Physicists who study small samples in cryostats, magnets and vacuum chambers need to move a sample by a few millimetres while it is cold, and place it to a micrometre. They need a small one-axis piezo positioning stage that bolts to the cold plate, reports its position, and stays put without power, because heat at rest spoils the measurement.

The stage is mounted level. It must fit what laboratories already own:
- cold plates with four M1.6 holes on 21 × 17 mm, used from above;
- sample holders with M1.2 holes at the centre and on squares of 7, 14 and 21 mm, or M1.6 holes 7 and 10.2 mm out on the centre lines;
- a second stage on top, straight or crossed;
- a side plug with 2 × 6 solid 0.4 mm pins at 1.6 mm pitch;
- a piezo controller giving any waveform up to 200 V, repeated at up to 6 kHz, with edges down to 2 µs.

The maker is a small precision instrument workshop. It has no budget for moulds, and one fitter builds each stage by hand.

| Need | Target |
|---|---|
| Travel | at least 6 mm, stopped at both ends |
| Sample weight | 5 N over any fixing hole, anywhere in the travel |
| Thrust | at least 2 N |
| Hold without power | at least 5 N |
| Step; speed (warm) | at most 1 µm; at least 2 mm/s |
| Size at mid travel | within 28 × 28 × 11 mm |
| Length at either stop | at most 32 mm |
| Mass | at most 25 g |
| Screwdriver press on any hole | 10 N, no harm to the drive |
| Hand push against a stop | 50 N |
| Surroundings | 2 K to an 80 °C bake, 1e-7 mbar, 30 T |
| Life | 200 m of travel |
| Works cost | at most €1,000 at 300 a year |

The designer's answer:

**What the cold and the magnet rule out**

A field of 30 T excludes steel bearings, steel springs and magnetic motors. Vacuum at 2 K excludes grease. Holding without power means that friction must lock the carriage, so the drive should be a friction drive.

A resonant piezo motor would be compact, but its resonance drifts between 2 K and room temperature. I choose stick-slip. Piezos move slowly and carry the carriage with them, then snap back while its inertia keeps it still. This works at any frequency the controller offers.

The hard load cases are a 5 N sample over an outer hole at the end of travel, and a user leaning on a screwdriver.

**One set of faces that both drives and guides**

A single long piezo with a friction rod would fit in 28 mm, but it would still need a separate guide. Dry, non-magnetic crossed-roller rails would be a special order and would add ground faces, which works against the €1,000 aim. So the drive contacts also do the guiding. Four shear piezos, each 3 × 3 × 1.2 mm, sit in the sloping walls of a channel and grip a keel under the carriage.

Flat seats would not do. With 16 N of preload and a friction coefficient of 0.2 they grip with 3.2 N. The preload shoe drags 0.1 × 16 = 1.6 N, which leaves 1.6 N against the 2 N needed. Walls at 60° double the contact force to 32 N, so the grip is 6.4 N and the thrust 4.8 N. The vee also centres the keel, so no side guide is needed.

**Will a sample at the edge tip it?**

The outer holes lie up to 10.5 mm from the centre lines, and the carriage moves 4 mm each way. A 5 N sample can therefore sit 14.5 mm out along the travel. Together with the preload, the resultant lies 5 × 14.5 / 21 = 3.5 mm out, inside the piezo centres at 4 mm. In roll the sample applies 5 × 10.5 = 53 N mm. The contacts are 2.8 mm wide up the slope and resist 21 × 2.8 = 59 N mm.

A screwdriver can exceed this. Four ruby half balls in the base's shoulders stand 0.01 mm under the carriage and catch it when it tips.

**A spring that passes through the keel**

A spring on each side would need two matched settings. One central leaf needs one setting, so it bridges the channel through a window in the keel. The window is 13.4 mm long. The 4 mm spring and 8 mm of travel leave 0.7 mm at each end.

The leaf is beryllium copper, 4 mm wide and 0.3 mm thick, with 7.3 mm free on each side of its hub. Rigid ends would give 24EI/L³ = 71 N/mm. The thin legs yield a little, so I estimate 62 N/mm. A set screw of 0.35 mm pitch, turned three quarters past touch through the carriage's centre hole, bows the leaf 0.26 mm and gives 16 N.

The screw presses a 1 mm ball in a small round plate, and the plate slides on two zirconia rails in the keel. The ball lets the plate lie flat on both rails. The plate is aluminium, because it bridges the rails under the full preload. Only its running layer is PTFE.

**Bodies that shrink with their ceramics**

Base and carriage are titanium grade 2. It is non-magnetic, and zirconia shrinks much as it does, so the 20 mm friction strips stay bonded when cold. Bronze has nearly twice the density and would break the 25 g limit. Alumina pads on the piezos rub on the zirconia strips. Both are plain slabs loaded in compression.

**Eight millimetres between stops**

A 2 mm pin in a 10 mm slot under the keel gives 8 mm of travel, 1 mm beyond the required range at each end. At a stop the carriage's edge stands 8.5 mm from the centre and uncovers two mounting holes, whose inner edges lie at 9.45 mm. The user drives two screws, runs the carriage across and drives the other two. The screws are captive in a tapped web, so none falls into the cryostat.

**Drive and sensor wires that never move**

A wiper on the carriage bridges a resistive track and a collector, both fixed to the base. The carriage therefore needs no drive or sensor wire. Whether the track reads finely enough to place a sample to a micrometre is to be tested. Twelve bought receptacles sit in a glass-filled polyester block in the base's side, and eight are wired: four for the drive, three for the sensor, one for earth. The block is drilled and cut from sheet, since there is no money for a mould.

**Shapes that suit 300 a year**

Base and carriage are milled. Their long sections are wire-eroded, so channel and keel each keep one section from end to end. The piezo seats open upward and are sink-eroded in one set-up. The leaf spring is also eroded as one section, from hardened bar. Mounting screws, keel screws, stop pin and preload plate are turned. The ceramic pads, strips and rails are fired, then lapped or ground. The wiper is cut from strip and bent. Piezos, sensor track, receptacles, terminal pins, balls, rubies, cap screws and the set screw are bought.

**Building it from the base up**

1. Bond the stop pin into the base and run the mounting screws into their webs.
2. Bond the piezos, with their pads, in their nests at a gauged height. The 0.04 mm glue lines take up height errors.
3. Fit the wired connector, its pins and the sensor track, and solder the remaining joints.
4. Give the carriage its strips, spring, rails, keel screws, wiper and preload plate.
5. Set the rubies in wet epoxy and lower the carriage on foils.
6. Fix the spring from below, set the preload, and lock the threads with varnish.

**Check against the brief**

| Target | Verdict |
|---|---|
| Travel 6 mm | met: 8 mm, stopped at both ends |
| 5 N over any hole | calculated; roll has the least margin, 53 of 59 N mm, and needs 13.8 N of the 16 N preload, so the leaf's estimated rate must be measured before release |
| Thrust 2 N | 4.8 N calculated; friction to be tested cold |
| Hold 5 N | 6.4 + 1.6 = 8 N calculated; to be tested |
| Step 1 µm, speed 2 mm/s | 0.5 µm × 6 kHz = 3 mm/s; to be tested |
| 28 × 28 × 11 mm | met: 25 × 25.15 × 9.5 mm |
| 32 mm at a stop | met: 29 mm |
| 25 g | met: 20 g |
| 10 N press | the rubies catch it on paper: with the preload, the resultant is at most 5.6 mm out along the travel, inside the rubies at 7.2 mm; but about 3.3 mm off centre a tapped hole lies over one ruby, which then catches some 0.2 mm late, so the load on the piezos must be worked out before release, and the ruby moved if that load is too high; harm to them is also to be tested |
| 50 N on a stop | the pin holds: 50 × 0.6 mm bends it to 38 MPa; a push high on the carriage also tips it against the rubies and the spring's toes, which is to be tested |
| Cold, bake, vacuum, field | non-magnetic materials throughout; to be tested |
| 200 m life | PTFE layer estimated at 400 m; to be tested |
| Fit to neighbours | met: base holes on 21 × 17 mm, 29 tapped holes on top for every listed pattern, 12 receptacles at 1.6 mm pitch; the piezos are specified for the controller's 200 V, but 6 kHz with 2 µs edges is to be tested |
| €1,000 | not costed; served by the combined drive and guide, plain ceramic slabs, bought small parts and the unmoulded connector block; suppliers' prices and workshop hours must be added up before release |

These weak spots remain:
- Once the PTFE wears through, the shoe's drag doubles and thrust falls to about 3.2 N.
- Pulling the carriage up until the spring's toes catch it takes the leaf to about 770 MPa when warm. That is below its 1,100 MPa yield, but it is no load for daily use, and a hard push at a stop can come close to it.
- 200 V can arc in thin helium, so the stage must not be driven between about 1 and 300 mbar. This stays open: the buyer is to be asked whether anyone needs that range. If so, the connector must be sealed or the voltage lowered.
- Ceramic contacts and titanium carry heat poorly, so the sample needs its own copper cooling link. Whether laboratories can fit one is a question for the buyer, not yet answered. That link also earths the carriage.

I don't accept that the earth hangs on that link: on a warm bench without it, a damaged drive wire could put 200 V on the carriage under someone's fingers. Protection against that is missed. Before release, a permanent, flexible earth from carriage to base must be added. Still to be worked out are a conductor that carries the controller's fault current, its fixing at both ends, and a path that lets it follow the 8 mm of travel without rubbing or outgrowing the size limits; its pull, which comes off the thrust, and its life in bending are to be tested. The model still lacks this earth.

design.py (build123d, millimetres) builds the pieces and their assembly, and ends with product, the parts list, where each made piece names the folder of its shop programs. Its other words: bodies: what moves as one, the first standing still; joins: how the copies of a body hold; joints: a tree, each at 0 in the pose drawn; after: joints that move first; holds_by: the pair that keeps a setting, or hand, or load; stops: copies that meet at the end of a range; order: each copy with the way it comes from, and how far; show: about six seconds of the product at work; carries: the load of its use; yearly: how many are made in a year; spec: the ratings, loads, sizes and flows of such a product; aside: pushed off its place meanwhile; harnesses: wires and cables with their ends, holds and runs, cut to length; tolerances: datums, sizes and fits that matter, by piece.

FILE: design.py
"""Cryogenic stick-slip piezo stage. It travels along x; heights count from the base's underside."""
from math import cos, radians, sin, sqrt, tan

from build123d import *


SIDE, HEIGHT, CORNER_R = 25, 9.5, 1.5
HALF = SIDE / 2
STROKE = 8  # between the hard stops; 6 is rated
SHIFT = STROKE / 2
GAP = 0.3  # round the keel and the lip
VEE = 60  # slope of the channel's lower walls
POCKET_R = 1.25  # corners of the inner pockets
DRILL_POINT, GUN_POINT = 140, 118  # ends of blind holes
M1_6, M1_2 = (1.6, 0.35), (1.2, 0.25)  # ISO 261 threads: diameter, pitch
CORE_D, SMALL_CORE_D = M1_6[0] - M1_6[1], M1_2[0] - M1_2[1]
BOND = 0.04  # glue line round the insulator and under stacks and strips

# Base
SHOULDER_Z, SHOULDER_R, BASE_CHAMFER = 7.2, 0.4, 0.1
CHANNEL_W, KNEE_Z, FLOOR_Z = 9.4, 4, 1.2
LEDGE_Y, LEDGE_Z = 10.1, 2.8
MOUNT_X, MOUNT_Y, MOUNT_D = 10.5, 8.5, 2.1
MOUNT_THREAD_Z, MOUNT_SEAT_Z = 1.5, 2.7  # a tapped web deep in each hole seats its screw's head and keeps it captive
MOUNT_L, MOUNT_THREAD_L, MOUNT_NECK_D, MOUNT_CHAMFER = 4, 1.4, 1.1, 0.2  # M1.6 screws that enter the plate below by 1.3
MOUNT_HEAD_D, MOUNT_HEAD_H = 1.95, 1.1
RUBY_D, RUBY_X, RUBY_INSET = 2, 7.2, 1.4
RUBY_SEAT_D, RUBY_SEAT_DEPTH, RUBY_GAP = 2.05, 0.5, 0.01  # they take overloads; bedded in epoxy against a foil
EPOXY_HOLE_D, EPOXY_HOLE_DEPTH = 1.5, 2.2  # feeds and vents the insulator's bond
WELL_Z, BAY_Z, TRENCH_Z = 4, 2.2, 0.5  # floors of the pockets, which open under the carriage
WELLS = [(-3.2, -9.4, 3.2, 9.4), (-3.2, -9.4, 8.6, -3)]  # x0, y0, x1, y1; they seat the spring
BAY, TRENCH = (2.2, -9.4, 8.6, -6.7), (5.9, -9.4, 8.6, 7.2)  # room for the wires
LEAD_HOLE_D, LEAD_HOLE_X, LEAD_HOLE_DEPTH = MOUNT_D, 7, 6.6  # from the trench to the sensor track
SCREW_Y, SCREW_CLEAR, SCREW_BORE_D, SCREW_SEAT_Z = 7.5, 1.8, 3.3, 1.8
PLUG_HOLE, PLUG_D, PLUG_Z, PLUG_SEAT_Z = SCREW_BORE_D, 3.25, 0.1, 0.8  # the stop pin's head seats in a counterbore
STOP_HOLE, STOP_D, STOP_Z, STOP_CHAMFER = RUBY_SEAT_D, 2, 2.3, 0.2
MOUNTS = [(i * MOUNT_X, j * MOUNT_Y) for i in (-1, 1) for j in (-1, 1)]
RUBIES = [(i * RUBY_X, y) for y in (RUBY_INSET - HALF, LEDGE_Y - RUBY_INSET) for i in (-1, 1)]
EPOXY_HOLE = (0, RUBY_INSET - HALF)
SCREWS = [(0, -SCREW_Y), (0, SCREW_Y)]

# Connector: 2 x 6 sprung receptacles for solid pins of 0.38 to 0.43
INSULATOR_X, INSULATOR_Z, INSULATOR_H, INSULATOR_R = -0.9, 3.6, 4, 0.6
INSULATOR_T = 1.6
SOCKET_PITCH, SOCKET_X, SOCKET_Z = 1.6, 1.1, 3.1
FLANGE_D, FLANGE_T, SOCKET_BORE, SOCKET_MOUTH = 1, 0.15, 0.45, 0.7
SOCKET_HOLE, SOCKET_D, SOCKET_L = 0.8, 0.85, 2.4
ENTRY_DEPTH, CLIP_BORE, CLIP_DEPTH = 0.6, 0.3, 1.65  # the spring clip in the blind bore
CUP_D, CUP_BORE, CUP_DEPTH = 0.6, 0.35, 0.6
PIN_HOLE, PIN_D, PIN_L, PIN_Z, KEY_HOLE, KEY_Z = 0.5, 0.55, 3, 0.4, 0.6, 3.6  # two pins key the insulator in, a third is the earth post
KEY_X, EARTH_POST = (-0.1, 10.3), (3.3, -7.4)
TAIL_ROOM, TAIL_ROOM_DEPTH, TAIL_ROOM_R = (-0.2, 2.2, 10.2, 5.6), 2.6, 0.85  # x0, z0, x1, z1
PASSAGE, PASSAGE_DEPTH = (1.8, TAIL_ROOM[1], 8.4, TAIL_ROOM[3]), 4.2  # from the wired cups into the bay
PINS = [*[(x, INSULATOR_T / 2 - HALF) for x in KEY_X], EARTH_POST]
INSULATOR_POCKET = (INSULATOR_X, INSULATOR_Z - INSULATOR_H / 2, HALF + CORNER_R, INSULATOR_Z + INSULATOR_H / 2)
SOCKETS = [(SOCKET_X + i * SOCKET_PITCH, SOCKET_Z + j * SOCKET_PITCH) for j in range(2) for i in range(6)]

# Carriage
PLATE_Z, PLATE_CHAMFER, ROOT_R, LIP_R = 7.9, 0.2, 0.5, 0.25
KEEL_Z, LIP_Y, LIP_Z = FLOOR_Z + GAP, LEDGE_Y + GAP, LEDGE_Z + GAP
SQUARES, CROSS = (7, 14, 21), (7, 10.2)  # hole patterns of the top
TAP_DEPTH, SMALL_TAP_DEPTH, CORE_DEPTH = 1.9, 1.5, 2.9  # 16 M1.6 and 13 M1.2; the full threads end within the plate, so no screw reaches rubies or spring
VENT_D, VENTED_DEPTH = 0.5, 4.1  # the two holes that end in the keel are vented
WINDOW, WINDOW_R = (-6.7, 4.2, 6.7, 7.85), 0.5  # x0, z0, x1, z1: the spring passes through the keel
STOP_SLOT_W, STOP_SLOT_DEPTH = 2.6, 1
REBATE_L, REBATE_R = 20.2, 2.8  # beds of the friction strips
LIP_RELIEF, LIP_RELIEF_Z = (-8.3, 9, 11.3, 11.8), 6  # room for track and wiper
SMALL_HOLES = [(0, 0)] + [(i * a / 2, j * a / 2) for a in SQUARES for i in (-1, 1) for j in (-1, 1)]
LARGE_HOLES = MOUNTS + [(y, x) for x, y in MOUNTS] + [p for a in CROSS for p in ((a, 0), (0, a), (-a, 0), (0, -a))]
VENTS = [(-CROSS[1], 0), (CROSS[1], 0)]

# Drive: the spring presses the keel into the vee with 16 N. The four shear stacks grip it with 0.2 x 32 = 6.4 N and the
# preload plate drags 0.1 x 16 = 1.6 N, which leaves 4.8 N of thrust. Under 5 N the pads hold 59 N mm in roll and 88 in pitch.
STACK_W, STACK_T, STACK_X, BAND = 3, 1.2, 4, 1.55  # BAND: from the knee down the slope to their middles
SEAT_L, SEAT_Y = 13, (2.6, 6)  # room round the stacks of one wall
NEST_L, NEST_DEPTH = 3.1, 0.2  # a nest locates each stack by its alumina foot
PAD_T = GAP  # stacks and strips are bonded with the carriage on gauges, so their glue lines take up all errors of height
STRIP_L, STRIP_W, STRIP_T = 20, 2.8, 0.3  # zirconia, which shrinks as titanium does
RAIL_Y, RAIL_Z = 1.4, 3.9  # axes of the keel screws
RAIL_D, RAIL_L = 1.2, 19  # the rails lie in the keel screws' core holes, bonded along the window
GRUB_L, GRUB_TAP, DOG_D, DOG_L, GRUB_CHAMFER = 2.8, 2.5, 1.1, 0.9, 0.1  # keel screws
SLOT_W, SLOT_DEPTH, SLOT_LEAN = 0.35, 0.5, 20
PRELOAD_D, PRELOAD_T = 4.4, 0.8
PIVOT_D, PIVOT_SEAT_D, PIVOT_HOLE = 1, 1.7, 0.5  # the seat leaves room for the plate's coats
SPRING_L, SPRING_W, SPRING_H, LEAF_T, LEAF_R = 18.2, 4, 3.3, 0.3, 0.3
HUB_L, HUB_T, FOOT_Y, FOOT_T = 3, 1.3, 6, 1.4
TOE_Y, TOE_T, LIFT = 3, 0.5, 0.15  # the feet's toes reach into the window and stop the carriage from lifting
CAP_L, CAP_HEAD_D, CAP_HEAD_H, CAP_KEY, CAP_KEY_DEPTH = 4, 3, 1.6, 1.5, 0.9  # ISO 4762 M1.6
SET_L, SET_KEY, SET_CUP_D, SET_CUP, SET_CHAMFER = 2, 0.7, 0.8, 120, 0.35  # ISO 4029 M1.6
SEAT_Z = KNEE_Z - (BAND + STACK_W / 2) * sin(radians(VEE)) - STACK_T * cos(radians(VEE))
RAIL_TOP = RAIL_Z + RAIL_D / 2
PIVOT_Z = RAIL_TOP + PRELOAD_T - PIVOT_SEAT_D / 2 + PIVOT_D / sqrt(2)
SET_Z = PIVOT_Z + (PIVOT_D - SET_CUP_D * cos(radians(SET_CUP / 2))) / 2 / sin(radians(SET_CUP / 2)) + SET_L
TOE_H = WINDOW[1] + LIFT - WELL_Z
TOE = [(FOOT_Y, 0), (FOOT_Y, TOE_H), (TOE_Y, TOE_H), (TOE_Y, TOE_H + TOE_T), (FOOT_Y, FOOT_T)]
SPRING_EYE = (LEAF_T - SPRING_L / 2, FOOT_T, SPRING_L / 2 - LEAF_T, SPRING_H - LEAF_T)

# Position sensor
TRACK_L, TRACK_H, TRACK_T, TRACK_X, TRACK_LEADS_X = 11, 3, 0.5, 1.5, 6.5  # bonded at its middle only, free to shrink
WIPER_T, WIPER_W, FINGER_W, WIPER_R = 0.1, 2.2, 0.7, 0.5
WIPER_ROOT, WIPER_ARM, WIPER_TIP, WIPER_X = 2, 4.6, 0.6, -5.9
WIPER_RISE, WIPER_TURN, WIPER_FREE = 7.5, 40, 4  # degrees
WIPER_PAD_W, WIPER_PAD_T = 2.6, 0.5
TRACK_Z = LEDGE_Z + TRACK_H / 2
WIPER_Z = LIP_Z + WIPER_PAD_W / 2

ON_FLOOR = (Align.CENTER, Align.CENTER, Align.MIN)
HANGING = (Align.CENTER, Align.CENTER, Align.MAX)
# The near and the far sloping wall: origin in the middle of the stacks' band, y up the slope, z into the channel
SLOPES = [Rot(0, 0, a) * Location((0, CHANNEL_W / 2, KNEE_Z), (VEE, 0, 0)) * Pos(0, -BAND) for a in (180, 0)]


def vee_section(inset, top):
    """Corners (y, z) of the channel, or of the keel that lies an inset within it."""
    wall, floor = CHANNEL_W / 2 - inset, FLOOR_Z + inset
    knee = KNEE_Z + inset * tan(radians(90 - VEE) / 2)
    toe = wall - (knee - floor) / tan(radians(VEE))
    return [(-wall, top), (-wall, knee), (-toe, floor), (toe, floor), (wall, knee), (wall, top)]


def seat_section(depth):
    """Corners (y, z) of a pocket that lies a depth behind the far slope and is open upward."""
    inner, outer = SEAT_Y
    toe = CHANNEL_W / 2 + depth / sin(radians(VEE)) - (KNEE_Z - SEAT_Z) / tan(radians(VEE))
    return [(inner, HEIGHT), (inner, SEAT_Z), (toe, SEAT_Z), (outer, SEAT_Z + (outer - toe) * tan(radians(VEE))), (outer, HEIGHT)]


def mirrored(corners):
    """The other half of a symmetric outline."""
    return [(-y, *rest) for y, *rest in reversed(corners)]


def rounded(boxes, radius):
    """Outline of pockets that are given as (x0, y0, x1, y1)."""
    with BuildSketch(mode=Mode.PRIVATE) as outline:
        for x0, y0, x1, y1 in boxes:
            with Locations(((x0 + x1) / 2, (y0 + y1) / 2)):
                RectangleRounded(x1 - x0, y1 - y0, radius)
    return outline.sketch


def point_length(d, angle=DRILL_POINT):
    """Length of a drill's point."""
    return d / 2 / tan(radians(angle / 2))


def drilled(d, depth, angle=DRILL_POINT):
    """What a drill takes away below z = 0."""
    with BuildPart(mode=Mode.PRIVATE) as hole:
        with BuildSketch(Plane.XZ):
            Polygon((0, 0), (0, -depth - point_length(d, angle)), (d / 2, -depth), (d / 2, 0), align=None)
        revolve(axis=Axis.Z)
    return hole.part


KEEL = vee_section(GAP, PLATE_Z)
REBATE_Y = KEEL[3][0] - (STRIP_T + BOND) / cos(radians(90 - VEE)) + REBATE_R
RAIL_MOUTHS = [Location((-HALF, y, RAIL_Z), (0, -90, 0)) for y in (-RAIL_Y, RAIL_Y)]


def make_base():
    with BuildPart() as base:
        with BuildSketch():
            RectangleRounded(SIDE, SIDE, CORNER_R)
        extrude(amount=SHOULDER_Z)
        chamfer(base.edges().filter_by(Plane.XY), BASE_CHAMFER)
        with BuildSketch(Plane.YZ):  # channel and ledge
            Polygon(*vee_section(0, HEIGHT), align=None)
            with Locations((LEDGE_Y, LEDGE_Z)):
                Rectangle(HALF, HEIGHT, align=Align.MIN)
        extrude(amount=HALF, both=True, mode=Mode.SUBTRACT)
        rims = base.edges().filter_by(Axis.X).group_by(Axis.Z)[-1]
        fillet(rims.sort_by(lambda edge: abs(edge.center().Y))[:2], SHOULDER_R)
        nest = STACK_T + BOND
        for x, length, depth in ((0, SEAT_L, nest - NEST_DEPTH), (-STACK_X, NEST_L, nest), (STACK_X, NEST_L, nest)):
            with BuildSketch(Plane.YZ.offset(x)):  # seats of the stacks
                Polygon(*seat_section(depth), align=None)
                Polygon(*mirrored(seat_section(depth)), align=None)
            extrude(amount=length / 2, both=True, mode=Mode.SUBTRACT)
        for boxes, floor in ((WELLS, WELL_Z), ([BAY], BAY_Z), ([TRENCH], TRENCH_Z)):
            with BuildSketch(Plane.XY.offset(floor)):
                add(rounded(boxes, POCKET_R))
            extrude(amount=HEIGHT, mode=Mode.SUBTRACT)
        for box, radius, depth in ((INSULATOR_POCKET, INSULATOR_R, INSULATOR_T), (TAIL_ROOM, TAIL_ROOM_R, TAIL_ROOM_DEPTH),
                                   (PASSAGE, TAIL_ROOM_R, PASSAGE_DEPTH)):
            with BuildSketch(Plane.XZ.offset(HALF)):
                add(rounded([box], radius))
            extrude(amount=-depth, mode=Mode.SUBTRACT)
        with Locations(Location((LEAD_HOLE_X, HALF, TRACK_Z), (-90, 0, 0))):
            Hole(LEAD_HOLE_D / 2, LEAD_HOLE_DEPTH)
        with Locations(Plane.XY.offset(SHOULDER_Z)):
            with Locations(*MOUNTS):
                CounterBoreHole(M1_6[0] / 2, MOUNT_D / 2, SHOULDER_Z - MOUNT_SEAT_Z)
            with Locations(*RUBIES):
                Hole(RUBY_SEAT_D / 2, RUBY_SEAT_DEPTH)
            with Locations(EPOXY_HOLE):
                Hole(EPOXY_HOLE_D / 2, EPOXY_HOLE_DEPTH)
        with Locations(*MOUNTS):
            Hole(SCREW_CLEAR / 2, MOUNT_THREAD_Z)
        with Locations(*PINS):
            Hole(PIN_HOLE / 2, BAY_Z)
        with Locations(Rot(180, 0, 0)):
            CounterBoreHole(STOP_HOLE / 2, PLUG_HOLE / 2, PLUG_SEAT_Z)
            with Locations(*SCREWS):
                CounterBoreHole(SCREW_CLEAR / 2, SCREW_BORE_D / 2, SCREW_SEAT_Z)
    return base.part


def make_carriage():
    small, large = drilled(SMALL_CORE_D, CORE_DEPTH), drilled(CORE_D, CORE_DEPTH)
    vented, rail_bore = drilled(CORE_D, VENTED_DEPTH), drilled(CORE_D, GRUB_L + RAIL_L, GUN_POINT)
    with BuildPart() as carriage:
        with BuildSketch(Plane.YZ) as section:  # plate, keel and lip
            Polygon((-HALF, HEIGHT), (-HALF, PLATE_Z), *KEEL, (LIP_Y, PLATE_Z), (LIP_Y, LIP_Z),
                    (HALF, LIP_Z), (HALF, HEIGHT), align=None)
            fillet(section.vertices().group_by(Axis.Y)[-2].sort_by(Axis.X)[1:3], ROOT_R)
            fillet(section.vertices().group_by(Axis.Y)[-2].sort_by(Axis.X)[-1], LIP_R)
        extrude(amount=HALF, both=True)
        with BuildSketch():
            RectangleRounded(SIDE, SIDE, CORNER_R)
        extrude(amount=HEIGHT, mode=Mode.INTERSECT)
        chamfer(carriage.edges().group_by(Axis.Z)[-1], PLATE_CHAMFER)
        with BuildSketch(Plane.XZ):
            add(rounded([WINDOW], WINDOW_R))
        extrude(amount=CHANNEL_W / 2 + ROOT_R, both=True, mode=Mode.SUBTRACT)
        underside = Plane.XY.offset(KEEL_Z)
        with BuildSketch(underside):
            SlotOverall(STROKE + STOP_D, STOP_SLOT_W)
        extrude(amount=STOP_SLOT_DEPTH, mode=Mode.SUBTRACT)
        with BuildSketch(underside):
            with Locations((0, -REBATE_Y), (0, REBATE_Y)):
                SlotCenterToCenter(REBATE_L, 2 * REBATE_R)
        extrude(amount=KNEE_Z, taper=90 - VEE, mode=Mode.SUBTRACT)
        with BuildSketch():
            add(rounded([LIP_RELIEF], POCKET_R))
        extrude(amount=LIP_RELIEF_Z, mode=Mode.SUBTRACT)
        for hole, places in ((small, SMALL_HOLES), (large, LARGE_HOLES), (vented, VENTS)):
            with Locations(*[(x, y, HEIGHT) for x, y in places]):
                add(hole, mode=Mode.SUBTRACT)
        with Locations(*VENTS):
            Hole(VENT_D / 2)
        with Locations(*RAIL_MOUTHS):
            add(rail_bore, mode=Mode.SUBTRACT)
            Hole(M1_6[0] / 2, GRUB_TAP)
        for thread, places, depth in ((M1_2, SMALL_HOLES, SMALL_TAP_DEPTH), (M1_6, LARGE_HOLES, TAP_DEPTH)):
            with Locations(*[(x, y, HEIGHT) for x, y in places]):
                Hole(thread[0] / 2, depth)
    return carriage.part


def make_insulator():
    """Lies on its back; x and y are the base's x and z."""
    with BuildPart() as insulator:
        with BuildSketch():
            add(rounded([INSULATOR_POCKET], INSULATOR_R))
            offset(amount=-BOND)
            with Locations(*SOCKETS):
                Circle(SOCKET_HOLE / 2, mode=Mode.SUBTRACT)
        extrude(amount=INSULATOR_T)
        with BuildSketch(Plane.XZ):  # its end follows the base's corner
            with Locations((0, INSULATOR_T - HALF)):
                RectangleRounded(SIDE, SIDE, CORNER_R)
        extrude(amount=-HEIGHT, mode=Mode.INTERSECT)
        with Locations(*[Location((x, 0, INSULATOR_T / 2), (90, 0, 0)) for x in KEY_X]):
            Hole(KEY_HOLE / 2, KEY_Z)
    return insulator.part


def make_socket():
    """A wall parts the contact bore from the solder cup."""
    with BuildPart() as socket:
        Cylinder(FLANGE_D / 2, FLANGE_T, align=ON_FLOOR)
        Cylinder(SOCKET_D / 2, INSULATOR_T, align=HANGING)
        Cylinder(CUP_D / 2, SOCKET_L, align=HANGING)
        with Locations((0, 0, FLANGE_T)):
            CounterSinkHole(SOCKET_BORE / 2, SOCKET_MOUTH / 2, ENTRY_DEPTH, counter_sink_angle=90)
            Hole(CLIP_BORE / 2, CLIP_DEPTH)
        with Locations((0, 0, -SOCKET_L)):
            Hole(CUP_BORE / 2, CUP_DEPTH)
    return socket.part


def make_mounting_screw():
    """Captive M1.6, parked in the base's web. Run through it, it turns freely on its neck and clamps the base down."""
    with BuildPart() as screw:
        with Locations((0, 0, -MOUNT_L)):
            Cylinder(M1_6[0] / 2, MOUNT_THREAD_L, align=ON_FLOOR)
        chamfer(screw.edges().filter_by(GeomType.CIRCLE), MOUNT_CHAMFER)
        Cylinder(MOUNT_NECK_D / 2, MOUNT_L, align=HANGING)
        Cylinder(MOUNT_HEAD_D / 2, MOUNT_HEAD_H, align=ON_FLOOR)
        with Locations((0, 0, MOUNT_HEAD_H)):
            Box(MOUNT_HEAD_D, SLOT_W, SLOT_DEPTH, align=HANGING, mode=Mode.SUBTRACT)
    return screw.part


def make_keel_screw():
    """Slotted M1.6 whose dog point clamps a rail endwise."""
    with BuildPart() as screw:
        Cylinder(M1_6[0] / 2, GRUB_L - DOG_L, align=HANGING)
        chamfer(screw.edges().filter_by(GeomType.CIRCLE), GRUB_CHAMFER)
        Cylinder(DOG_D / 2, GRUB_L, align=HANGING)
        Box(SLOT_W, M1_6[0], SLOT_DEPTH, align=HANGING, mode=Mode.SUBTRACT)
    return screw.part


def make_stop_pin():
    with BuildPart() as pin:
        Cylinder(PLUG_D / 2, PLUG_SEAT_Z - PLUG_Z, align=ON_FLOOR)
        Cylinder(STOP_D / 2, STOP_Z - PLUG_Z, align=ON_FLOOR)
        chamfer(pin.edges().sort_by(Axis.Z)[-1], STOP_CHAMFER)
    return pin.part


def make_leaf_spring():
    """A leaf of 62 N/mm on two thin legs with tapped feet. The screw in its hub, keyed through the table's centre hole,
    jacks it up 0.26 (three quarters of a turn): 16 N warm, 18 N cold."""
    with BuildPart() as spring:
        with BuildSketch(Plane.YZ) as section:
            Rectangle(SPRING_L, SPRING_H, align=(Align.CENTER, Align.MIN))
            add(rounded([SPRING_EYE], LEAF_R), mode=Mode.SUBTRACT)
            Polygon(*TOE, *mirrored(TOE), align=None, mode=Mode.SUBTRACT)
            with Locations((0, SPRING_H - HUB_T / 2)):
                Rectangle(HUB_L, HUB_T)
            fillet(section.vertices().group_by(Axis.Y)[-2].sort_by(Axis.X)[1:3], LEAF_R)
        extrude(amount=SPRING_W / 2, both=True)
        with Locations(*SCREWS):
            Hole(M1_6[0] / 2, FOOT_T)
        Hole(M1_6[0] / 2)
    return spring.part


def make_preload_plate():
    """Slides on both rails with its PTFE-coated underside; the ball in its seat lets it lie flat."""
    with BuildPart() as plate:
        Cylinder(PRELOAD_D / 2, PRELOAD_T, align=ON_FLOOR)
        with Locations((0, 0, PRELOAD_T)):
            CounterSinkHole(PIVOT_HOLE / 2, PIVOT_SEAT_D / 2, counter_sink_angle=90)
    return plate.part


def make_rail():
    with BuildPart() as rail:
        Cylinder(RAIL_D / 2, RAIL_L, align=ON_FLOOR)
    return rail.part


def make_wiper():
    """Two fingers that bridge the resistive track and its collector."""
    with BuildPart() as wiper:
        with BuildSketch(Plane.XZ):
            with BuildLine():
                root = Line((0, WIPER_T / 2), (WIPER_ROOT, WIPER_T / 2))
                heel = JernArc(root @ 1, root % 1, WIPER_R + WIPER_T / 2, WIPER_RISE)
                arm = PolarLine(heel @ 1, WIPER_ARM, WIPER_RISE)
                crest = JernArc(arm @ 1, arm % 1, WIPER_R + WIPER_T / 2, -WIPER_TURN)
                PolarLine(crest @ 1, WIPER_TIP, WIPER_RISE - WIPER_TURN)
            trace(line_width=WIPER_T)
        extrude(amount=WIPER_W / 2, both=True)
        with Locations((WIPER_ROOT / 2, 0)):
            Box(SIDE, WIPER_W - 2 * FINGER_W, HEIGHT, align=(Align.MIN, Align.CENTER, Align.CENTER), mode=Mode.SUBTRACT)
    return wiper.part


def slab(length, width, thickness):
    with BuildPart() as plain:
        Box(length, width, thickness, align=ON_FLOOR)
    return plain.part


def make_friction_strip():
    return slab(STRIP_L, STRIP_W, STRIP_T)


def make_wear_pad():
    return slab(STACK_W, STACK_W, PAD_T)


def make_wiper_pad():
    return slab(WIPER_ROOT, WIPER_PAD_W, WIPER_PAD_T)


def make_shear_piezo():
    return slab(STACK_W, STACK_W, STACK_T)


def make_sensor_track():
    return slab(TRACK_L, TRACK_T, TRACK_H)


def make_ruby_half_ball():
    with BuildPart() as ruby:
        Sphere(RUBY_D / 2)
        split(bisect_by=Plane.XY)
    return ruby.part


def make_pivot_ball():
    with BuildPart() as ball:
        Sphere(PIVOT_D / 2)
    return ball.part


def make_spring_screw():
    with BuildPart() as screw:
        Cylinder(CAP_HEAD_D / 2, CAP_HEAD_H, align=ON_FLOOR)
        Cylinder(M1_6[0] / 2, CAP_L, align=HANGING)
        with BuildSketch(Plane.XY.offset(CAP_HEAD_H)):
            RegularPolygon(CAP_KEY / 2, 6, major_radius=False)
        extrude(amount=-CAP_KEY_DEPTH, mode=Mode.SUBTRACT)
    return screw.part


def make_preload_screw():
    with BuildPart() as screw:
        Cylinder(M1_6[0] / 2, SET_L, align=HANGING)
        chamfer(screw.edges().sort_by(Axis.Z)[0], SET_CHAMFER)
        with Locations((0, 0, -SET_L)):
            Cone(SET_CUP_D / 2, 0, point_length(SET_CUP_D, SET_CUP), align=ON_FLOOR, mode=Mode.SUBTRACT)
        with BuildSketch():
            RegularPolygon(SET_KEY / 2, 6, major_radius=False)
        extrude(amount=-SET_KEY, mode=Mode.SUBTRACT)
    return screw.part


def make_pin():
    with BuildPart() as pin:
        Cylinder(PIN_D / 2, PIN_L, align=ON_FLOOR)
    return pin.part


SLID = Pos(SHIFT, 0, 0)
# Bonded faces of the stacks, which all shear toward +x: near front, near rear, far front, far rear
STACKS = [slope * Location((0, 0, -STACK_T), turn) * Pos(x, 0) for slope, turn in zip(SLOPES, (180, 0)) for x in (-STACK_X, STACK_X)]
WIPER_SEAT = SLID * Location((WIPER_X, LIP_RELIEF[3], WIPER_Z), (90, 0, 0))

if __name__ == "__main__":
    grub, socket, piezo, pad = make_keel_screw(), make_socket(), make_shear_piezo(), make_wear_pad()
    assembly = Compound(children=[
        Location() * make_base(),  # Base-1
        Location((0, INSULATOR_T - HALF, 0), (90, 0, 0)) * make_insulator(),  # Insulator-1
        *[Location((x, -HALF, z), (90, 0, 0)) * socket for x, z in SOCKETS],  # Socket
        *[Pos(x, y, PIN_Z) * make_pin() for x, y in PINS],  # Pin
        *[Pos(x, y, MOUNT_SEAT_Z + MOUNT_L - MOUNT_THREAD_L) * make_mounting_screw() for x, y in MOUNTS],  # Mounting screw
        *[Pos(x, y, PLATE_Z - RUBY_GAP - RUBY_D / 2) * make_ruby_half_ball() for x, y in RUBIES],  # Ruby half ball
        *[place * piezo for place in STACKS],  # Shear piezo
        *[place * Pos(0, 0, STACK_T) * pad for place in STACKS],  # Wear pad
        Pos(0, 0, RAIL_TOP) * make_preload_plate(),  # Preload plate-1
        Pos(0, 0, PIVOT_Z) * make_pivot_ball(),  # Pivot ball-1
        Pos(0, 0, SET_Z) * make_preload_screw(),  # Preload screw-1
        Pos(0, 0, WELL_Z) * make_leaf_spring(),  # Leaf spring-1
        *[Location((x, y, SCREW_SEAT_Z), (180, 0, 0)) * make_spring_screw() for x, y in SCREWS],  # Spring screw
        Pos(0, 0, PLUG_Z) * make_stop_pin(),  # Stop pin-1
        Pos(TRACK_X, LEDGE_Y + TRACK_T / 2, LEDGE_Z) * make_sensor_track(),  # Sensor track-1
        SLID * make_carriage(),  # Carriage-1
        *[SLID * slope * Pos(0, 0, GAP) * make_friction_strip() for slope in SLOPES],  # Friction strip
        *[SLID * Location((GRUB_L - HALF, y, RAIL_Z), (0, 90, 0)) * make_rail() for y in (-RAIL_Y, RAIL_Y)],  # Rail
        *[SLID * mouth * Rot(0, 0, -SLOT_LEAN) * grub for mouth in RAIL_MOUTHS],  # Keel screw
        WIPER_SEAT * Pos(WIPER_ROOT / 2, 0) * make_wiper_pad(),  # Wiper pad-1
        WIPER_SEAT * Pos(0, 0, WIPER_PAD_T) * make_wiper(),  # Wiper-1
    ])


def copies(piece, *numbers):
    return [f"{piece}-{n}" for n in numbers]


def m1_6(male, start, end):
    return {"male": male, "d": M1_6[0], "pitch": M1_6[1], "from": start, "to": end}


def socket_end(*numbers):
    """Solder cups of the sockets; the lower row is 1 to 6."""
    cups = {str(n): Vector(SOCKETS[n - 1][0], SOCKET_L - HALF, SOCKETS[n - 1][1]) for n in numbers}
    return {"on": f"Socket-{numbers[0]}", "by": "solder", "at": sum(cups.values(), Vector()) / len(cups), "out": [0, 1, 0], "pins": cups}


def piezo_end(n, out):
    """Solder tabs at one end of a stack; the joints are sealed with epoxy."""
    face = Plane(STACKS[n - 1]).offset(STACK_T / 2)
    return {"on": f"Shear piezo-{n}", "by": "solder", "at": face.origin + Vector(out) * STACK_W / 2, "out": out, "row": face.y_dir, "pitch": LEAD_PITCH}


def drive_pair(net, plus, minus, stack):
    return [[f"{net}+", plus, f"{stack}.1", f"{WIRE} red", DRIVE_AMPS], [f"{net}-", minus, f"{stack}.2", f"{WIRE} black", DRIVE_AMPS]]


def jumper(net, front, rear):
    """Puts the two stacks of one wall in parallel."""
    return {"name": f"Jumper {net}", "after": "Sensor track-1", "ends": {"rear": piezo_end(rear, FRONT), "front": piezo_end(front, REAR)},
            "runs": [["rear", 2 * (STACK_X - SOLDER_L) - STACK_W, "front"]], "wires": drive_pair(net, "rear.1", "rear.2", "front")}


def crossing(name, load, amps, *wires):
    """Wires that lie side by side in epoxy on the trench's floor, 0.5 under the keel: (net, socket, colour, lane, far and near length)."""
    harness = {"name": name, "after": "Sensor track-1", "ends": {"load": load}, "holds": {}, "runs": [], "wires": []}
    for pin, (net, socket, colour, lane, far, near) in enumerate(wires, 1):
        x = (TRENCH[0] + TRENCH[2]) / 2 + lane * LANE
        for tack, y in ((f"in{pin}", TACK_Y), (f"out{pin}", -TACK_Y)):
            harness["holds"][tack] = {"by": "glue", "on": "Base-1", "at": [x, y, TRENCH_Z + LANE / 2], "along": NEAR}
        harness["ends"][f"cup{pin}"] = socket_end(socket)
        harness["runs"].append(["load", far, f"in{pin}", 2 * TACK_Y, f"out{pin}", near, f"cup{pin}"])
        harness["wires"].append([net, f"cup{pin}.{socket}", f"load.{pin}", f"{WIRE} {colour}", amps])
    return harness


def close(*points):
    """Faces that set a glue line or the toes' gap."""
    return {"general": "ISO 2768-fH", "features": [{"at": point, "place": BOND / 2} for point in points]}


WIRE, LEAD_PITCH, SOLDER_L, LANE, TACK_Y = "AWG40 PTFE", 0.6, 1, 0.52, 2.5
DRIVE_AMPS, SENSOR_AMPS = 0.05, 0.001
RANGE_C = [-272, 127]  # 1.4 to 400 K
TITANIUM, BECU = "titanium grade 2", "beryllium copper"  # C17200 bought age-hardened, yield 1100 MPa; its temper is unnamed
UP, DOWN, NEAR, FRONT, REAR = [0, 0, 1], [0, 0, -1], [0, -1, 0], [-1, 0, 0], [1, 0, 0]
RAISED = [0, 0, 0.25]  # the loose spring's feet clear the window's floor, and its screw the pivot ball
ALL_SOCKETS = copies("Socket", *range(1, len(SOCKETS) + 1))
ALL_RUBIES = copies("Ruby half ball", 1, 2, 3, 4)
PIECES = {
    "Base": {"folder": "base", "material": TITANIUM, "finish": "brushed titanium",
             "threads": [m1_6(False, [x, y, MOUNT_THREAD_Z], [x, y, MOUNT_SEAT_Z]) for x, y in MOUNTS]},
    "Carriage": {"folder": "carriage", "material": TITANIUM, "finish": "brushed titanium",
                 "threads": [m1_6(False, [-HALF, y, RAIL_Z], [GRUB_TAP - HALF, y, RAIL_Z]) for y in (-RAIL_Y, RAIL_Y)]},
    "Insulator": {"folder": "insulator", "material": "PBT-GF30", "finish": "white plastic"},
    "Mounting screw": {"folder": "mounting_screw", "material": BECU, "finish": "copper",
                       "threads": [m1_6(True, [0, 0, MOUNT_THREAD_L - MOUNT_L], [0, 0, -MOUNT_L])]},
    "Keel screw": {"folder": "keel_screw", "material": TITANIUM, "finish": "titanium", "threads": [m1_6(True, [0, 0, 0], [0, 0, DOG_L - GRUB_L])]},
    "Stop pin": {"folder": "stop_pin", "material": TITANIUM, "finish": "titanium"},
    "Leaf spring": {"folder": "leaf_spring", "material": BECU, "finish": "copper", "flexible": True},  # hub, feet and toes are stiff
    "Preload plate": {"folder": "preload_plate", "material": "aluminium 6061-T6", "finish": "dark grey anodised aluminium"},
    "Wear pad": {"folder": "wear_pad", "material": "ceramic Al2O3", "finish": "white ceramic"},
    "Friction strip": {"folder": "friction_strip", "material": "ceramic ZrO2", "finish": "white ceramic"},
    "Rail": {"folder": "rail", "material": "ceramic ZrO2", "finish": "white ceramic"},
    "Wiper": {"folder": "wiper", "material": BECU, "finish": "gold", "flexible": True},
    "Wiper pad": {"folder": "wiper_pad", "material": "ceramic Al2O3", "finish": "white ceramic"},
    "Socket": {"bought": "press-fit pin receptacle for 0.4 pins, barbed, with spring clip, closed bottom and solder cup, non-magnetic",
               "material": BECU, "finish": "copper", "grams": 0.008},
    "Pin": {"bought": "knurled press-fit terminal pin 0.55 x 3, gilded, non-magnetic", "material": "phosphor bronze", "finish": "gold", "grams": 0.005},
    # Stacks and track are made to order by their suppliers
    "Shear piezo": {"bought": "cryogenic piezo shear actuator 3 x 3 x 1.2, 0.5 um at 200 V, epoxy-sealed on an alumina foot, with solder tabs",
                    "material": "ceramic PZT", "finish": "dark grey ceramic", "grams": 0.08},
    "Sensor track": {"bought": "resistive position sensor element 10 kOhm on alumina, 11 x 3 x 0.5, with collector and solder pads",
                     "material": "ceramic Al2O3", "finish": "black ceramic", "grams": 0.07},
    # Ruby is sapphire with a trace of chromium
    "Ruby half ball": {"bought": "ruby half ball 2 mm", "material": "crystal sapphire", "finish": "#6e0f2e ceramic", "grams": 0.008},
    "Pivot ball": {"bought": "silicon nitride ball 1 mm, grade 5", "material": "ceramic Si3N4", "finish": "black ceramic", "grams": 0.002},
    "Preload screw": {"bought": "ISO4029 M1.6x2 cup-point set screw", "material": "titanium grade 5", "finish": "titanium", "grams": 0.015,
                      "threads": [m1_6(True, [0, 0, 0], [0, 0, -SET_L])]},
    "Spring screw": {"bought": "ISO4762 M1.6x4", "material": "titanium grade 5", "finish": "titanium"},
}

product = {
    "name": "Cryogenic piezo positioning stage",
    "yearly": 300,
    "pieces": PIECES,
    "bodies": {
        "base": ["Base-1"],
        "carriage": ["Carriage-1", "Wiper pad-1", "Wiper-1", *copies("Friction strip", 1, 2), *copies("Rail", 1, 2), *copies("Keel screw", 1, 2)],
    },
    "joins": [
        *[[copy, "Insulator-1", "press"] for copy in ALL_SOCKETS],
        *[[copy, "Base-1", "press"] for copy in copies("Pin", 1, 2, 3)],
        *[[copy, "Base-1", "glue"] for copy in ["Insulator-1", "Stop pin-1", "Sensor track-1", *ALL_RUBIES, *copies("Shear piezo", 1, 2, 3, 4)]],
        *[[f"Wear pad-{n}", f"Shear piezo-{n}", "glue"] for n in (1, 2, 3, 4)],
        ["Pivot ball-1", "Preload plate-1", "glue"],
        *[[copy, "Carriage-1", "glue"] for copy in ["Wiper pad-1", *copies("Friction strip", 1, 2), *copies("Rail", 1, 2)]],
        ["Wiper-1", "Wiper pad-1", "glue"],
        *[[f"Keel screw-{n}", "Carriage-1", "glue"] for n in (1, 2)],
        *[[copy, "Leaf spring-1", "glue"] for copy in ["Preload screw-1", *copies("Spring screw", 1, 2)]],
    ],
    "joints": [{"name": "travel", "type": "slide", "on": "base", "moves": "carriage", "at": [0, 0, RAIL_Z], "axis": [1, 0, 0],
                "range": [-STROKE, 0], "holds_by": ["Preload plate-1", "Rail-1"]}],  # the four pads hold too, on both strips
    "stops": [{"joint": "travel", "at": end, "between": ["Carriage-1", "Stop pin-1"]} for end in (-STROKE, 0)],
    "order": [
        {"put": ["Base-1"]},
        {"put": ["Stop pin-1"], "from": DOWN, "travel": 5},
        {"put": copies("Mounting screw", 1, 2, 3, 4), "from": UP, "travel": 8},
        *[step for n, stack in enumerate(STACKS, 1) for step in (
            {"group": f"stack {n}", "steps": [{"put": [f"Shear piezo-{n}"]}, {"put": [f"Wear pad-{n}"], "from": Plane(stack).z_dir, "travel": 3}]},
            {"put": [f"@stack {n}"], "from": UP, "travel": 8})],
        {"group": "connector", "steps": [{"put": ["Insulator-1"]}, {"put": ALL_SOCKETS, "from": NEAR, "travel": 5}]},
        {"put": ["@connector"], "from": NEAR, "travel": 5},  # its eight wires are soldered into the cups on the bench, and go in ahead of it
        {"put": copies("Pin", 1, 2, 3), "from": DOWN, "travel": 5},
        {"put": ["Sensor track-1"], "from": [0, 1, 0], "travel": 5},  # soldered just off the wall, before its wires are laid down
        {"group": "slide", "steps": [
            {"put": ["Carriage-1"]},
            {"put": copies("Friction strip", 1, 2), "from": DOWN, "travel": 6},
            {"group": "spring", "steps": [{"put": ["Leaf spring-1"]}, {"put": ["Preload screw-1"], "from": UP, "travel": 3}]},
            {"put": ["@spring"], "path": [RAISED, [0, -25, 0]]},
            {"put": copies("Rail", 1, 2), "from": FRONT, "travel": 25},
            {"put": copies("Keel screw", 1, 2), "from": FRONT, "travel": 5},
            {"put": ["Wiper pad-1"], "from": DOWN, "travel": 6},
            {"put": ["Wiper-1"], "from": DOWN, "travel": 6},
            {"group": "shoe", "steps": [{"put": ["Preload plate-1"]}, {"put": ["Pivot ball-1"], "from": UP, "travel": 3}]},
            {"put": ["@shoe"], "path": [[5, 0, 0], [0, -20, 0]], "aside": {"Leaf spring-1": RAISED, "Preload screw-1": RAISED}}]},
        {"put": ALL_RUBIES, "from": UP, "travel": 6},
        # Foils hold the wiper back and press the rubies into their wet epoxy, and are pulled out afterwards
        {"put": ["@slide"], "from": UP, "travel": 12},
        {"put": copies("Spring screw", 1, 2), "from": DOWN, "travel": 8},
    ],
    "show": [{"move": {"travel": -STROKE}, "seconds": 2.7, "steady": True}, {"move": {"travel": 0}, "seconds": 2.7, "steady": True}],
    # A plug that is turned over (pin n in socket 13 - n) brings the drive to drive sockets only
    "harnesses": [
        jumper("A", 1, 2),
        jumper("B", 3, 4),
        {"name": "Drive A", "after": "Sensor track-1",
         "ends": {"cups": socket_end(2, 8), "near": piezo_end(2, REAR)},
         "runs": [{"via": ["near", 11, [7.8, -5.1, 3.5], [6.3, -6, 4.8], [3.8, -7, 4.8], "cups"], "dressed": True}],
         "wires": drive_pair("A", "cups.2", "cups.8", "near")},
        crossing("Drive B", piezo_end(4, REAR), DRIVE_AMPS, ("B+", 5, "red", 2, 4.2, 7.7), ("B-", 11, "black", 1, 4.2, 8.7)),
        crossing("Sensor", {"on": "Sensor track-1", "by": "solder", "at": [TRACK_LEADS_X, LEDGE_Y, TRACK_Z], "out": NEAR, "row": UP, "pitch": LEAD_PITCH},
                 SENSOR_AMPS, ("REF", 3, "yellow", -1, 7.9, 8.5), ("POSITION", 9, "white", -2, 8.3, 9.3), ("RETURN", 10, "grey", 0, 8.7, 8.9)),
        {"name": "Body earth", "after": "Sensor track-1",
         "ends": {"cups": socket_end(4), "post": {"on": "Pin-3", "by": "solder", "at": [*EARTH_POST, BAY_Z + PIN_D], "out": REAR}},
         "runs": [["cups", 2.7, "post"]], "wires": [["PE", "cups.4", "post.1", f"{WIRE} green-yellow"]]},
    ],
    "carries": [{"on": ["Carriage-1"], "newtons": 5}],
    "tolerances": {
        "Base": close(*[(stack * Pos(0, 0, -BOND)).position for stack in STACKS], *[[SPRING_W / 2, y, WELL_Z] for _, y in SCREWS]),
        "Carriage": close(*[(slope * Pos(0, 0, GAP + STRIP_T + BOND)).position for slope in SLOPES], *[[0, y, WINDOW[1]] for y in (-TOE_Y, TOE_Y)]),
        "Leaf spring": close(*[[0, side * (TOE_Y + FOOT_Y) / 2, TOE_H] for side in (-1, 1)]),
    },
    "spec": {
        "size": [SIDE + SHIFT, SIDE + FLANGE_T, HEIGHT],
        "grams": 20,
        "volts": 200, "watts": 0.1,  # the peak of an outside controller's sawtooth, not mains
        "vacuum": [f"{piece}-1" for piece in PIECES],
        "mbar": 1e-7, "bake_c": 80, "range_c": RANGE_C, "celsius": RANGE_C,
        "work": [{"drive": "travel", "by": "motor", "out": "travel", "travel": 6, "newtons": 2, "rated": 4.8}],  # the motor is the four stacks
        "mates": [["Carriage-1", "M1.6x0.35"], ["Carriage-1", "M1.2x0.25"], ["Base-1", f"holes {2 * MOUNT_X:g} x {2 * MOUNT_Y:g}"]],
    },
}
